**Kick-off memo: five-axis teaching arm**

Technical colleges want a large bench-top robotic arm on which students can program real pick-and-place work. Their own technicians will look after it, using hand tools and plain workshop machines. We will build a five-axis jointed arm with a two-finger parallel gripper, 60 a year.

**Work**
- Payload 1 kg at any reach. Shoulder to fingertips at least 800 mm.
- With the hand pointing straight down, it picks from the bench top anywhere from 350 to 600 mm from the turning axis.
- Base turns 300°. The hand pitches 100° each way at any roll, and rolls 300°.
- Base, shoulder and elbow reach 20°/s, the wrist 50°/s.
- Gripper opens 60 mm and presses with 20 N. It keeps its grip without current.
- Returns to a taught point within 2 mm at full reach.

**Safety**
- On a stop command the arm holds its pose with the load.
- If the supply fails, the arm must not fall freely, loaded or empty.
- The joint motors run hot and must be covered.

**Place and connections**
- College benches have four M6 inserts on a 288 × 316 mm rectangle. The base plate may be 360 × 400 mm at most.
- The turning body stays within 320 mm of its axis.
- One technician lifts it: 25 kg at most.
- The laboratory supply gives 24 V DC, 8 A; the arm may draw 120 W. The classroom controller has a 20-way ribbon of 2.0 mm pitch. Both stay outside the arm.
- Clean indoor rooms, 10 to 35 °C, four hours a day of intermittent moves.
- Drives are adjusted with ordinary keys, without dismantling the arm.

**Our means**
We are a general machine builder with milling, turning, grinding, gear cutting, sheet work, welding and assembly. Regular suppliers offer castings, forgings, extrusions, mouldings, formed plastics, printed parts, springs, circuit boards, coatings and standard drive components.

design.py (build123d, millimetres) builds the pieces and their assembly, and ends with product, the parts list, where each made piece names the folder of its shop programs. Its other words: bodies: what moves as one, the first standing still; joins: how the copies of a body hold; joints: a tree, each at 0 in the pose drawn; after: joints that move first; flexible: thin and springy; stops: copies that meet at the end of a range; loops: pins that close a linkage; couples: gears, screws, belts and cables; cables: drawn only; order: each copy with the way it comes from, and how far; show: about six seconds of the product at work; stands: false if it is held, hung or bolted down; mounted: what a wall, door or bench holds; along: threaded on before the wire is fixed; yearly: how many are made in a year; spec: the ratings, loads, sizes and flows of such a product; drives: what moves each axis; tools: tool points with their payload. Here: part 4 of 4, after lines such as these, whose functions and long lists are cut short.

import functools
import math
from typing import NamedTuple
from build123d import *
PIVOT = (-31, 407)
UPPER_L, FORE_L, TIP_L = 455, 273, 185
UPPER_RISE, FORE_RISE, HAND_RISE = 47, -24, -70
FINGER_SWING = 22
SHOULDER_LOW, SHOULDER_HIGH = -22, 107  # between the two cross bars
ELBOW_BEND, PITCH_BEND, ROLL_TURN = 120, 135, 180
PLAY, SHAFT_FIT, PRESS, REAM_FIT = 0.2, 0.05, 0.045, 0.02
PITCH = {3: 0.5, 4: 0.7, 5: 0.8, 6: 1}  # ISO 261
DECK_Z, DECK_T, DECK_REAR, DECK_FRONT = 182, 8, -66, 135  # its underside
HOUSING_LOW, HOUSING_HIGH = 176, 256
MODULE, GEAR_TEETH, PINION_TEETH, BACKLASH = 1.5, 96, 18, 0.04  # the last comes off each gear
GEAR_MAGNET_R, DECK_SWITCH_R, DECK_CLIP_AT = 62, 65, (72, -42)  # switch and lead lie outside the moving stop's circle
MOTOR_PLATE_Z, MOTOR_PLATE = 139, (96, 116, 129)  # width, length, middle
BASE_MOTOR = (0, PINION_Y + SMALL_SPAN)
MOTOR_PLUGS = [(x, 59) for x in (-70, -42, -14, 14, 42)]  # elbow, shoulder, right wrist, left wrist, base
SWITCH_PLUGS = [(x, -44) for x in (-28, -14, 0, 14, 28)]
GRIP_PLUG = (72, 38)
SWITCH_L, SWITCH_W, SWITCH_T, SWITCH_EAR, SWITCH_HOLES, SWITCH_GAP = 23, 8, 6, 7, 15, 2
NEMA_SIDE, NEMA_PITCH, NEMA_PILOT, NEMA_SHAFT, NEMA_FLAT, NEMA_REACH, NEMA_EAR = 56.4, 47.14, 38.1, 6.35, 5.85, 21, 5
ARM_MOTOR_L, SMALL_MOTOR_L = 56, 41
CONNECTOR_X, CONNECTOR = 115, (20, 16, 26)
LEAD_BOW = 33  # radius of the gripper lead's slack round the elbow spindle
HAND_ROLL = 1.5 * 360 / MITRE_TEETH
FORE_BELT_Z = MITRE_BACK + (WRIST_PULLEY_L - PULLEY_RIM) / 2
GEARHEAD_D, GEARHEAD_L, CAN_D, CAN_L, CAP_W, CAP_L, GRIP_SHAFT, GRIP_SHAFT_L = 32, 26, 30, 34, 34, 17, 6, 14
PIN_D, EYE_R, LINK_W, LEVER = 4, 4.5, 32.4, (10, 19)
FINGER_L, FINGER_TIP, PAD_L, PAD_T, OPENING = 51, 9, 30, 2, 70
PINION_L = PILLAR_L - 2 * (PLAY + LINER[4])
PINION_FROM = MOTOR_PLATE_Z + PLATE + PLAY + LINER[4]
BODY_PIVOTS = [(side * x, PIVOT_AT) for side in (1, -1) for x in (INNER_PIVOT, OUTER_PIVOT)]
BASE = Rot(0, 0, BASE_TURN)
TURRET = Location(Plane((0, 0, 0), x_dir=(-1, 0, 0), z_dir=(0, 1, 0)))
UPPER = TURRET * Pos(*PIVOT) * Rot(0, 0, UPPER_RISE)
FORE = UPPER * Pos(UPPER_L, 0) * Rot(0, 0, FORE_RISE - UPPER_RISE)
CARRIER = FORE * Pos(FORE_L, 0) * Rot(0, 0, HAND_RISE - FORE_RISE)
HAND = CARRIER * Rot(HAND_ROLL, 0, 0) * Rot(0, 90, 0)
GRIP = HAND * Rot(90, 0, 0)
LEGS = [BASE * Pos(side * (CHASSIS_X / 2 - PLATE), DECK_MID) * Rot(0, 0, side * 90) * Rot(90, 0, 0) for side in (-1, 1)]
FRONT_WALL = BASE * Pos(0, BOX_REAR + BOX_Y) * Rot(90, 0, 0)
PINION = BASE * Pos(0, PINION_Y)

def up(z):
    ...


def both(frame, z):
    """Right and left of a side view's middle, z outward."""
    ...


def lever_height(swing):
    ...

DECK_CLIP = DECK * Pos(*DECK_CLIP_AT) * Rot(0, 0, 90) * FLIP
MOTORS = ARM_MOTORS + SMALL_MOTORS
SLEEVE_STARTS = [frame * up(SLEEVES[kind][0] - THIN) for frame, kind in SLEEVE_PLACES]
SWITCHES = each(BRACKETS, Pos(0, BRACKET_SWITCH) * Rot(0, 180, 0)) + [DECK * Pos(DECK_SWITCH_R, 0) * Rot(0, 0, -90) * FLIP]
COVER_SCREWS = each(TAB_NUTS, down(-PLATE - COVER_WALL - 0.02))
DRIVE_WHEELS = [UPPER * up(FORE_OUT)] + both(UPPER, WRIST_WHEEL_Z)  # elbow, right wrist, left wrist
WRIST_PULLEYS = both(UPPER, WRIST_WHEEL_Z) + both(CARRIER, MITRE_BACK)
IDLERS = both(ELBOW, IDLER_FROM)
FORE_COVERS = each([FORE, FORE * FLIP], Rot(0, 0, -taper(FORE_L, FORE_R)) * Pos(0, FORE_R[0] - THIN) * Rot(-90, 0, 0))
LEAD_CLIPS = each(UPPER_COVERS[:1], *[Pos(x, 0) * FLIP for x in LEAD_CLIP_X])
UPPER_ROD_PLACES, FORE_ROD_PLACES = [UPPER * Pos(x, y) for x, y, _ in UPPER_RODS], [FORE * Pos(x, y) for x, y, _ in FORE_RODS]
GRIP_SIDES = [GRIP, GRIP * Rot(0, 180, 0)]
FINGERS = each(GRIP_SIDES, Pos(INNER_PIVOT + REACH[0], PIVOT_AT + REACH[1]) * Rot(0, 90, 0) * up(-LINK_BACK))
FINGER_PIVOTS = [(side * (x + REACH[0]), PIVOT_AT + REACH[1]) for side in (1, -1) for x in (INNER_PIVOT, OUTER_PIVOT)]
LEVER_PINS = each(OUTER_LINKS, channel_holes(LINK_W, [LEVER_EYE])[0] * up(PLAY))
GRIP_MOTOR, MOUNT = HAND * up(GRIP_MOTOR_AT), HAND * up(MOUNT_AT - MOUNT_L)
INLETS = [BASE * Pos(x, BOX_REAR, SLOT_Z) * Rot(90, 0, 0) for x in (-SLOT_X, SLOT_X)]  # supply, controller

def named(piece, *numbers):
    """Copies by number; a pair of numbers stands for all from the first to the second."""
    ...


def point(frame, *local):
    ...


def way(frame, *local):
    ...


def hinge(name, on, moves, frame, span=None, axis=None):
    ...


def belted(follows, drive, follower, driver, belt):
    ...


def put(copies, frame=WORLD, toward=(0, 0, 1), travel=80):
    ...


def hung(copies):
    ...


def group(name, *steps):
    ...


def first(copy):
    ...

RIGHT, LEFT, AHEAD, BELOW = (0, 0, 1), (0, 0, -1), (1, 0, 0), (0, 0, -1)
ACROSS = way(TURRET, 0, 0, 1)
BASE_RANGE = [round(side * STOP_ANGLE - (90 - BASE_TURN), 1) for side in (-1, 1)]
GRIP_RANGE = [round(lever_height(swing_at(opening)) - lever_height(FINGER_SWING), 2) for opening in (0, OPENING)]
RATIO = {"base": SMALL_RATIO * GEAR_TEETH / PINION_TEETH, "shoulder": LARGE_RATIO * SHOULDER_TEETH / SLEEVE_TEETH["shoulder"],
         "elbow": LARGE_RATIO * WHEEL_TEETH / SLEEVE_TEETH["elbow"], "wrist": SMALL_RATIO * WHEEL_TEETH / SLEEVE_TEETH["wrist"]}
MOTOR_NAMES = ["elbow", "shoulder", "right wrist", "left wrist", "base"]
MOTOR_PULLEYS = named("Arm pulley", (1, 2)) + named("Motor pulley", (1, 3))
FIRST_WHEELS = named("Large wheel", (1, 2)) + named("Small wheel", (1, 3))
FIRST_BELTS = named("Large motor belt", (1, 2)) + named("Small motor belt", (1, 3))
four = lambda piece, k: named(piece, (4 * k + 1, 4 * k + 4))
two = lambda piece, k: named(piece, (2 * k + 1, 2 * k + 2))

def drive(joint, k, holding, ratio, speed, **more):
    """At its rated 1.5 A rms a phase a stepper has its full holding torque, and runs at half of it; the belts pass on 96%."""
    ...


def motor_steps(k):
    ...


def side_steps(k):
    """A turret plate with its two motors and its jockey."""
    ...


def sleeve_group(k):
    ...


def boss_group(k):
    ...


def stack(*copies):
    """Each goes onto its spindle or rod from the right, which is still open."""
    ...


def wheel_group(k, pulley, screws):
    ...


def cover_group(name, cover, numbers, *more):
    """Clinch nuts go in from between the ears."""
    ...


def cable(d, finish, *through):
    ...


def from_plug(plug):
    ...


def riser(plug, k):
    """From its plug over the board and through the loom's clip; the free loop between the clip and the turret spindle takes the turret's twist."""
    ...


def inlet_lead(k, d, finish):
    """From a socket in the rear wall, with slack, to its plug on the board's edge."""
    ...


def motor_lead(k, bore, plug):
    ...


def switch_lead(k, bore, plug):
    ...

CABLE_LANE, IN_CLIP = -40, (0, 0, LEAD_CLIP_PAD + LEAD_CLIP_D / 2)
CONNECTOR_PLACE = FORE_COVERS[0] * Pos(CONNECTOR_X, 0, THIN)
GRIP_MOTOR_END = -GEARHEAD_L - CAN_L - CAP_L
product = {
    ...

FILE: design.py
    "joints": [
        hinge("base", "frame", "turret", up(HOUSING_HIGH), BASE_RANGE),
        hinge("shoulder", "turret", "upper arm", UPPER, [SHOULDER_LOW - UPPER_RISE, SHOULDER_HIGH - UPPER_RISE]),
        hinge("elbow", "upper arm", "forearm", FORE, [side * ELBOW_BEND + UPPER_RISE - FORE_RISE for side in (-1, 1)]),
        # Up to 112 degrees each way the hand is free at any roll; only beyond that must it be rolled edge-on, to enter the covers' slots
        {**hinge("pitch", "forearm", "carrier", CARRIER, [side * PITCH_BEND + FORE_RISE - HAND_RISE for side in (-1, 1)]), "after": {"roll": round(90 - HAND_ROLL)}},
        hinge("roll", "carrier", "hand", HAND, [round(side * ROLL_TURN - HAND_ROLL) for side in (-1, 1)]),
        {"name": "grip", "type": "slide", "on": "hand", "moves": "crosshead", "at": point(HAND, 0, 0, lever_height(FINGER_SWING)), "axis": way(HAND, 0, 0, 1), "range": GRIP_RANGE},
        hinge("grip screw", "hand", "grip screw", GRIP_MOTOR),
        *[joint for k in (1, 2) for joint in (
            hinge(f"inner link {k}", "hand", f"inner link {k}", GRIP * Pos(*BODY_PIVOTS[2 * k - 2])), hinge(f"outer link {k}", "hand", f"outer link {k}", GRIP * Pos(*BODY_PIVOTS[2 * k - 1])),
            hinge(f"finger {k}", f"inner link {k}", f"finger {k}", GRIP * Pos(*FINGER_PIVOTS[2 * k - 2])))],
        hinge("base rotor", "frame", "base rotor", MOTORS[4]), hinge("base reduction", "frame", "base reduction", PINION * up(PINION_FROM + PINION_L / 2)),
        *[hinge(f"{name} rotor", "turret", f"{name} rotor", MOTORS[k], axis=ACROSS) for k, name in enumerate(MOTOR_NAMES[:4])],
        *[hinge(f"{name} reduction", "turret", f"{name} reduction", SLEEVE_STARTS[k], axis=ACROSS) for k, name in enumerate(MOTOR_NAMES[:4])],
        *[hinge(name, "turret", name, DRIVE_WHEELS[k], axis=ACROSS) for k, name in enumerate(("elbow wheel", "right wrist wheel", "left wrist wheel"))],
        *[hinge(f"{side} idler", "upper arm", f"{side} idler", IDLERS[k], axis=ACROSS) for k, side in enumerate(("right", "left"))],
        *[hinge(f"{side} fore idler", "forearm", f"{side} fore idler", both(FORE_ROD_PLACES[1], FORE_BELT_Z)[k], axis=ACROSS) for k, side in enumerate(("right", "left"))],
        *[hinge(f"{side} mitre", "carrier", f"{side} mitre", WRIST_PULLEYS[k + 2], axis=ACROSS) for k, side in enumerate(("right", "left"))],
    ],
    "loops": [loop for k in (1, 2) for loop in (
        {"between": [f"outer link {k}", f"finger {k}"], "at": point(GRIP, *FINGER_PIVOTS[2 * k - 1]), "axis": way(GRIP, 0, 0, 1)},
        {"between": ["crosshead", f"outer link {k}"], "type": "slot", "at": point(LEVER_PINS[k - 1], 0, 0, LINK_W / 2 - PLAY), "axis": way(GRIP, 0, 0, 1), "along": way(GRIP, 1, 0, 0)})],
    "stops": [{"joint": "base", "at": end, "between": ["Stop screw-1", "Stop screw-2"]} for end in BASE_RANGE],
    # Each couple names one driver: the right wrist belts are listed with pitch, and the left ones with roll, through their mitre.
    # In truth the elbow wheel turns by shoulder + elbow, and each wrist wheel by shoulder + elbow + pitch, plus or minus roll
    "couples": [
        {"follows": "base reduction", "drive": "base", "ratio": -GEAR_TEETH / PINION_TEETH, "between": ["Base pinion-1", "Base gear-1"]},
        belted("shoulder reduction", "shoulder", "Shoulder sleeve-1", "Shoulder wheel-1", "Shoulder belt-1"),
        belted("elbow wheel", "elbow", "Elbow pulley-1", "Elbow pulley-2", "Elbow belt-1"),
        belted("elbow reduction", "elbow wheel", "Elbow sleeve-1", "Drive wheel-1", "Elbow wheel belt-1"),
        *[couple for k, side, driver in ((1, "right", "pitch"), (2, "left", "left mitre")) for couple in (
            {"follows": f"{side} mitre", "drive": "roll", "ratio": 2 * k - 3, "between": [f"Mitre gear-{k}", "Mitre gear-3"]},
            belted(f"{side} idler", driver, f"Elbow idler-{k}", f"Wrist pulley-{k + 2}", f"Fore wrist belt-{k}"),
            belted(f"{side} fore idler", driver, f"Fore idler-{k}", f"Wrist pulley-{k + 2}", f"Fore wrist belt-{k}"),
            belted(f"{side} wrist wheel", f"{side} idler", f"Wrist pulley-{k}", f"Elbow idler-{k}", f"Upper wrist belt-{k}"),
            belted(f"{side} wrist reduction", f"{side} wrist wheel", f"Wrist sleeve-{k}", f"Drive wheel-{k + 1}", f"Wrist wheel belt-{k}"))],
        *[belted(f"{name} rotor", f"{name} reduction", MOTOR_PULLEYS[k], FIRST_WHEELS[k], FIRST_BELTS[k]) for k, name in enumerate(MOTOR_NAMES)],
        {"follows": "grip screw", "drive": "grip", "ratio": -360 / PITCH[6], "between": ["Lead screw-1", "Crosshead-1"]},
    ],
    # Pitch and roll are each driven by both wrist motors, which also turn with shoulder and elbow; each is listed with one motor and its torque
    "drives": [
        drive("base", 4, 0.55, RATIO["base"], 30), drive("shoulder", 1, 1.2, RATIO["shoulder"], 25), drive("elbow", 0, 1.2, RATIO["elbow"], 30, **{"with": "shoulder"}),
        drive("pitch", 2, 0.55, RATIO["wrist"], 60, **{"with": "roll"}), drive("roll", 3, 0.55, RATIO["wrist"], 60, **{"with": "pitch"}),
        {"joint": "grip", "by": ["Grip gearhead-1", "Grip motor shaft-1"], "rated": 350, "peak": 500, "speed": 3.3},
    ],
    "tools": [{"on": "Palm-1", "at": point(HAND, 0, 0, TIP_L - PAD_L / 2), "payload_kg": 1}],
    # Rails. 24 V, 8 A from the outside supply (3.6 A drawn at rest, 4.9 A at most), through its emergency-off switch, the supply socket and the board's 5 A fuse:
    # five chopper drivers, the gripper bridge and four brake outputs.
    # 5 V, 0.04 A from the board's regulator: decoder, gate, driver logic, encoder, pull-ups. The outside controller's lines and the stop button's loop come by a ribbon from its socket.
    # Stop: the button or a pulled ribbon opens the loop, which cuts the step clock and the gripper bridge on the board. The coils stay live and hold the arm.
    # Steppers, each by a four-core 0.33 mm2 (AWG 22) lead from its own driver: 2.1 A peak, which is 1.5 A rms a phase. The shoulder's and the elbow's drivers report a trip to the controller.
    # Brakes on the four turret motors, each by two 0.14 mm2 cores more in its motor's thin-walled lead: opened one after another at 24 V, once the coils are live,
    # then held open at 12 V, which draws 0.42 A in all from the 24 V rail. They close when the supply fails.
    # Gripper motor and its encoder: bridge limited to 0.43 A, by a six-core lead through both links to the connector on the forearm, then a free loop.
    # Home switches: five reed contacts, each by a two-core lead to a pulled-up input; the arm is jogged to its park pose before it homes. The gripper homes by closing.
    # The nine leads from the turret are laced into one loom, clipped to the flange and plugged in through the hatch. There are no fans.
    "cables": [
        inlet_lead(0, 5, "black rubber"), inlet_lead(1, 1, "grey plastic"),
        motor_lead(0, 1, 0), motor_lead(1, 6, 1), motor_lead(2, 2, 2), motor_lead(3, 5, 3),
        switch_lead(0, 4, 0), switch_lead(1, 3, 1), switch_lead(2, 0, 3), switch_lead(3, 7, 2),
        cable(4.5, "black rubber", from_plug(MOTOR_PLUGS[4]), ("frame", BASE, (60, BASE_MOTOR[1] + 4, 85), (0, 0, 1)),
              ("frame", BASE, (NEMA_SIDE / 2, BASE_MOTOR[1], MOTOR_PLATE_Z - SMALL_MOTOR_L + 10), (-1, 0, 0))),
        cable(2.5, "grey plastic", from_plug(SWITCH_PLUGS[4]), ("frame", BASE, (78, -10, 100), (0.2, -1, 0.6)), ("frame", BASE, (DECK_CLIP_AT[0] + 2, DECK_REAR, DECK_Z - 24), (0, 0, 1)),
              ("frame", DECK_CLIP, IN_CLIP, (1, 0, 0)), ("frame", SWITCHES[4], (SWITCH_L / 2, 0, SWITCH_T / 2), (-1, 0, 0))),
        cable(4, "black rubber", *riser(GRIP_PLUG, 8), ("turret", TURRET, (2, 305, -2), (0.2, 1, -0.4)), ("turret", TURRET, (6, 335, CABLE_LANE + 4), (-0.2, 1, -0.4)),
              ("turret", TURRET, (PIVOT[0] + 19, PIVOT[1] - 22, CABLE_LANE), (0, 1, 0)), ("upper arm", UPPER, (45, -3, CABLE_LANE), (1, 0.2, 0)),
              ("upper arm", UPPER, (92, 34, CABLE_LANE + 2), (1, 0.7, 0.3)), *[("upper arm", clip, IN_CLIP, (1, 0, 0)) for clip in LEAD_CLIPS],
              ("upper arm", UPPER, (385, 32, 0), (1, -0.3, 0)),
              ("upper arm", UPPER, (UPPER_L, LEAD_BOW, 0), (1, 0, 0)), ("forearm", FORE, (0, LEAD_BOW, 0), (1, 0, 0)), ("forearm", CONNECTOR_PLACE, (-CONNECTOR[0] / 2, 0, -5), (1, 0, 0))),
        cable(4, "white plastic", ("forearm", CONNECTOR_PLACE, (0, 0, CONNECTOR[2]), (0, 0, 1)), ("hand", GRIP_MOTOR, (0, 4, GRIP_MOTOR_END - 22), (0, 1, 0)),
              ("hand", GRIP_MOTOR, (0, 90, GRIP_MOTOR_END + 22), (0, 0.2, 1)), ("hand", GRIP_MOTOR, (0, 50, -4), (0, -1, 0)), ("hand", GRIP_MOTOR, (0, 24, -34), (0, 0, -1)),
              ("hand", GRIP_MOTOR, (0, CAP_W / 2, GRIP_MOTOR_END + CAP_L - 3), (0, -0.3, -1))),
    ],
    # Turret and arm are built lying on the left turret plate: every wheel slides onto a spindle that already stands, and every endless belt goes on while the right ends are open.
    # The turret's belts are tensioned by the cams, the left one for the left belt and the right one for the right, and then by the jockeys and the motors' slots.
    # The pivot shims are picked from the forearm's measured width over its two wrist bushes, half of the difference to each side; then the mesh shims.
    "order": [
        first("Flange-1"), put(named("Board spacer", (1, 6))), put("Driver board-1"), put(named("Board screw", (1, 6))), put("Loom clip-1"), put("Loom screw-1"),

        group("grip drive", {"put": ["Grip gearhead-1", "Grip motor can-1", "Grip motor cap-1", "Grip motor shaft-1"]}, put("Thrust disc-1", HAND), put("Screw coupling-1", HAND),
              put("Coupling set screw-1", HAND, AHEAD, 30), put("Lead screw-1", HAND, travel=30), put("Motor mount-1", HAND, travel=140), put(four("Grip motor screw", 0), HAND, travel=140)),
        group("roll shaft", first("Hand flange-1"), put("Thrust bush-1", HAND, BELOW, 40), put("Mitre gear-3", HAND, BELOW), put(four("Hand flange screw", 0), HAND),
              put("Palm-1", HAND), put(two("Palm screw", 0), HAND)),
        *[group(f"outer link {k}", first(f"Outer link-{k}"), put(f"Lever pin-{k}", GRIP, travel=40)) for k in (1, 2)],
        *[group(f"finger {k}", first(f"Finger-{k}"), put(f"Finger pad-{k}", FINGERS[k - 1], BELOW, 20)) for k in (1, 2)],
        *[group(f"gripper plate {k}", first(f"Gripper plate-{k}"), put(f"Guide-{k}", side, BELOW, 20), put(named("Gripper screw", 5 * k - 1, 5 * k), side)) for k, side in enumerate(GRIP_SIDES, 1)],

        *[group(f"wrist pulley {k}", first(f"Wrist pulley-{k}"), put(f"Wrist pulley bush-{k}", place, travel=20)) for k, place in enumerate(WRIST_PULLEYS, 1)],
        *[group(f"mitre {k}", first(f"Mitre gear-{k}"), put(f"Mitre bush-{k}", place, BELOW, 20), put(f"@wrist pulley {k + 2}", place, travel=20), put(four("Mitre screw", k - 1), place, travel=30))
          for k, place in enumerate(WRIST_PULLEYS[2:], 1)],
        *[group(f"pivot {k}", first(f"Wrist pivot-{k}"), put(f"Pivot shim-{k}", place, BELOW, 50)) for k, place in enumerate(both(CARRIER, 0), 1)],
        group("wrist", first("Carrier-1"), put("Carrier bush-1", HAND, travel=20), put("Carrier bush-2", HAND, BELOW, 20), put("@roll shaft", HAND),
              put("Mesh shim-3", HAND, BELOW, 20), put("Circlip-1", HAND, BELOW, 20), put("@grip drive", HAND, BELOW, 140),
              put("Mount set screw-1", HAND, AHEAD), put("Mount set screw-2", HAND, (0, 1, 0)), put("Crosshead-1", HAND, travel=30),
              put("@outer link 1", GRIP, AHEAD), put("@outer link 2", GRIP, (-1, 0, 0)), put("@gripper plate 2", GRIP, BELOW), put(named("Gripper screw", (6, 7)), GRIP, BELOW),
              put("Post-1", GRIP), put("Gripper screw-8", GRIP, BELOW), put(named("Inner link", (1, 2)), GRIP), put("@gripper plate 1", GRIP), put(named("Gripper screw", (1, 3)), GRIP),
              put(named("Finger pin", (1, 4)), GRIP), put("@finger 1", HAND), put("@finger 2", HAND), put(named("Finger pin", (5, 8)), GRIP),
              put(named("Pin clip", (1, 8)), GRIP, (-1, 0, 0), 5)),

        *[boss_group(k) for k in range(2)],
        group("wheel boss", first("Wheel boss-1"), put("Boss bush-5", UPPER, LEFT, 20)),
        group("elbow pulley 1", first("Elbow pulley-1"), put("Elbow pulley bush-1", UPPER, RIGHT, 20), put("Wheel dowel-2", UPPER, LEFT, 30)),
        group("elbow pulley 2", first("Elbow pulley-2"), put("Elbow pulley bush-2", FORE, RIGHT, 20), put("Elbow pulley bush-3", FORE, LEFT, 20), put("Wheel dowel-3", FORE, LEFT, 30)),
        group("shoulder wheel", first("Shoulder wheel-1"), put("Wheel bush-1", UPPER, RIGHT, 20), put("Magnet-1", UPPER, RIGHT, 20), put("Wheel dowel-1", UPPER, LEFT, 30)),
        wheel_group(0, "@elbow pulley 1", four("Elbow wheel screw", 0)), *[wheel_group(k, f"@wrist pulley {k}", four("Wheel screw", k)) for k in (1, 2)],
        *[group(f"idler {k + 1}", first(f"Elbow idler-{k + 1}"), put(f"Idler bush-{2 * k + 1}", IDLERS[k], BELOW, 20), put(f"Idler bush-{2 * k + 2}", IDLERS[k], travel=20)) for k in range(2)],
        *[sleeve_group(k) for k in range(5)],
        group("left fore plate", first("Fore plate-2"), put(four("Plate nut", 2), FORE, RIGHT, 20), put("Wrist bush-2", FORE, LEFT, 20), put("@boss 2", FORE, LEFT, 20), put(four("Boss screw", 1), FORE, LEFT),
              put(named("Fore rod", (1, 2)), FORE, RIGHT), put(named("Rod screw", 6, 8), FORE, LEFT)),
        group("right fore plate", first("Fore plate-1"), put(four("Plate nut", 1), FORE, LEFT, 20), put("Wrist bush-1", FORE, RIGHT, 20), put("@elbow pulley 2", FORE, RIGHT, 20),
              put(four("Elbow pulley screw", 0), FORE, RIGHT)),
        group("left upper plate", first("Upper plate-2"), put("@wheel boss", UPPER, LEFT, 20), put("@shoulder wheel", UPPER, RIGHT), put(four("Wheel screw", 0), UPPER, LEFT),
              put(named("Upper rod", (1, 2)), UPPER, RIGHT), put(named("Rod screw", 2, 4), UPPER, LEFT), put("Elbow spindle-1", UPPER, RIGHT), put("Hub-4", UPPER, LEFT), put("Hub screw-4", UPPER, LEFT)),
        group("right upper plate", first("Upper plate-1"), put(four("Plate nut", 0), UPPER, LEFT, 20), put("@boss 1", UPPER, RIGHT, 20), put(four("Boss screw", 0), UPPER, RIGHT)),
        cover_group("fore top cover", "Fore top cover-1", (13, 14, 15, 16), put("Gripper connector-1", FORE_COVERS[0], travel=20)),
        cover_group("fore bottom cover", "Fore bottom cover-1", (17, 18, 19, 20)),
        cover_group("upper top cover", "Upper cover-1", (1, 2, 3, 4, 5, 6), put(two("Lead clip", 0), LEAD_CLIPS[0])),
        cover_group("upper bottom cover", "Upper cover-2", (7, 8, 9, 10, 11, 12)),
        group("right side", side_steps(0), hung(FIRST_BELTS[0:4:2])),
        *[group(f"switch {k + 1}", first(f"Switch bracket-{k + 1}"), put(f"Home switch-{k + 1}", SWITCHES[k], travel=40), put(two("Switch screw", k), SWITCHES[k], travel=40)) for k in range(4)],
        group("pan", first("Turret spindle-1"), put("Pan-1"), put(four("Pan screw", 0)), [step for k in range(4) for step in (put(f"@switch {k + 1}"), put(two("Bracket screw", k), travel=120))],
              put(two("P-clip", 0)), put(two("P-clip screw", 0))),

        group("turret and arm", side_steps(1), stack(named("Cross bar", (2, 4)), "Shoulder spindle-1"), put(["Bar washer-4", "Tension cam-2", "Tension cam-4", "Hub-2"], TURRET, LEFT),
              put(named("Bar screw", 4, 6, 8) + ["Hub screw-2"], TURRET, LEFT), stack("@shoulder reduction", "@left wrist reduction"), hung(FIRST_BELTS[1:4:2]),
              stack("Short spacer-2", "@left upper plate"), hung(["Shoulder belt-1"]),
              stack("Long spacer-1", "@drive wheel 3", "Long spacer-2", "@left fore plate", "@idler 2", named("Rod tube", 1, 3), named("Upper roller", 2, 4), ["Fore roller-2", "Fore idler-2"]),
              put("@pivot 2", FORE, LEFT), stack("Mesh shim-2", "@mitre 2"), hung(["Fore wrist belt-2", "Upper wrist belt-2", "Wrist wheel belt-2"]),
              stack("@wrist"), put("Pivot screw-2", FORE, LEFT),
              stack("@mitre 1", "Mesh shim-1", "Long spacer-3", "@idler 1", "@right wrist reduction", "@drive wheel 2", named("Upper roller", 1, 3), ["Fore roller-1", "Fore idler-1"]),
              hung(["Wrist wheel belt-1", "Upper wrist belt-1", "Fore wrist belt-1"]), stack("@right fore plate", named("Rod screw", 5, 7), "@pivot 1", "Pivot screw-1"),
              put("@fore top cover", FORE, (0, 1, 0), 160), put("@fore bottom cover", FORE, (0, -1, 0), 200),
              put(named("Link screw", 15, 16, 17, 18), FORE, RIGHT), put(named("Link screw", 13, 14, 19, 20), FORE, LEFT),
              stack("Spacer tube-1", "@elbow reduction", "@drive wheel 1", ["Elbow roller-1", "Rod tube-2"], "Shim-1"), hung(["Elbow wheel belt-1", "Elbow belt-1"]),
              stack("@right upper plate", named("Rod screw", 1, 3), "Hub-3", "Hub screw-3"),
              put("@upper top cover", UPPER, (0, 1, 0)), {"put": ["@upper bottom cover"], "path": [way(UPPER, 0, -130, 0), way(UPPER, -100, 0, 0), way(UPPER, 0, 0, 220)]},
              put(named("Link screw", (4, 9)), UPPER, RIGHT), put(named("Link screw", (1, 3), (10, 12)), UPPER, LEFT),
              stack("Short spacer-1", "@right side", ["Bar washer-3", "Tension cam-1", "Tension cam-3", "Hub-1"], named("Bar screw", 3, 5, 7) + ["Hub screw-1"]),
              put("@pan", TURRET, AHEAD, 320), put(named("Turret plate screw", (1, 6)), toward=BELOW), put("Cross bar-1", TURRET, AHEAD),
              put("Bar washer-1", TURRET, RIGHT), put("Bar screw-1", TURRET, RIGHT), put("Bar washer-2", TURRET, LEFT), put("Bar screw-2", TURRET, LEFT)),

        group("box", first("Base shell-1"), put("Front wall-1", BASE, (0, 1, 0), 30), put("Rear wall-1", BASE, (0, -1, 0), 30),
              {"put": four("Hatch nut", 0), "path": [way(BASE, 0, -20, 0), [0, 0, -160]]}),
        group("bearing", first("Bearing housing-1"), put(["Bearing outer ring-1", "Bearing inner ring-1"], toward=BELOW), put(["Bearing outer ring-2", "Bearing inner ring-2"])),
        *[group(f"leg {k + 1}", first(f"Leg-{k + 1}"), put(two("Leg nut", k), leg, BELOW, 40),
                [{"put": named("Foot nut", 4 * k + n, 4 * k + n + 1), "path": [[0, 0, rise], way(leg, 0, 0, -40)]} for n, rise in ((1, 10), (3, -10))]) for k, leg in enumerate(LEGS)],
        group("gear", first("Base gear-1"), put("Stop screw-1"), put("Magnet-5")),
        group("base drive", first("Motor plate-1"), motor_steps(4), hung(FIRST_BELTS[4:])),
        group("pedestal", first("Deck-1"), put("@bearing"), put(four("Housing screw", 0), travel=120),
              put(["Stop screw-2", "Home switch-5", "Lead clip-3", "Pinion axle-1", "Pillar-1", "Pillar-2"], toward=BELOW), put(two("Switch screw", 4), toward=BELOW),
              put(["Axle screw-1", *two("Pillar top screw", 0)]), put("@leg 1", toward=BELOW), put("@leg 2", toward=BELOW), put(four("Deck screw", 0)), put("@box", travel=280),
              put(two("Box screw", 0), BASE, (-1, 0, 0)), put(two("Box screw", 1), BASE, AHEAD), put("Hole plug-1"),
              put(["Supply socket-1", "Controller socket-1"], INLETS[0], travel=20), put("@turret and arm", travel=120),
              put("@gear", toward=BELOW, travel=200), put(four("Gear screw", 0), toward=BELOW, travel=200),
              put("@base reduction", toward=BELOW, travel=200), put("@base drive", toward=BELOW, travel=200), put(["Axle screw-2", *two("Pillar screw", 0)], toward=BELOW, travel=200)),
        put("@pedestal", travel=60), put(four("Foot screw", 0), toward=BELOW), put("Hatch-1", FRONT_WALL, BELOW, 30), put(four("Hatch screw", 0), FRONT_WALL, BELOW, 30),
        put("Right cover-1", TURRET, RIGHT, 120), put("Left cover-1", TURRET, LEFT, 120), *[put(f"Cover screw-{k + 1}", place, travel=40) for k, place in enumerate(COVER_SCREWS)],
    ],
    "show": [
        {"move": {"base": -35, "shoulder": -40, "elbow": 10, "pitch": 10, "roll": -17, "grip": GRIP_RANGE[1]}, "seconds": 1.6},
        {"move": {"shoulder": -55, "elbow": 22, "pitch": 13}, "seconds": 0.7},
        {"move": {"grip": GRIP_RANGE[0]}, "seconds": 0.6},
        {"move": {"shoulder": 15, "elbow": 5, "pitch": 50, "base": 20}, "seconds": 1.4},
        {"move": {"base": 70, "shoulder": -45, "elbow": 15, "pitch": 10, "roll": 73}, "seconds": 1.6},
        {"move": {"grip": GRIP_RANGE[1]}, "seconds": 0.5},
        {"move": {"base": 0, "shoulder": 0, "elbow": 0, "pitch": 0, "roll": 0, "grip": 0}, "seconds": 1.4},
    ],
    "mounted": ["Flange-1"], "stands": False,  # bolted to the bench for work; parked, it stands by itself
    "spec": {"grams": 22000, "volts": 24, "watts": 120},
}
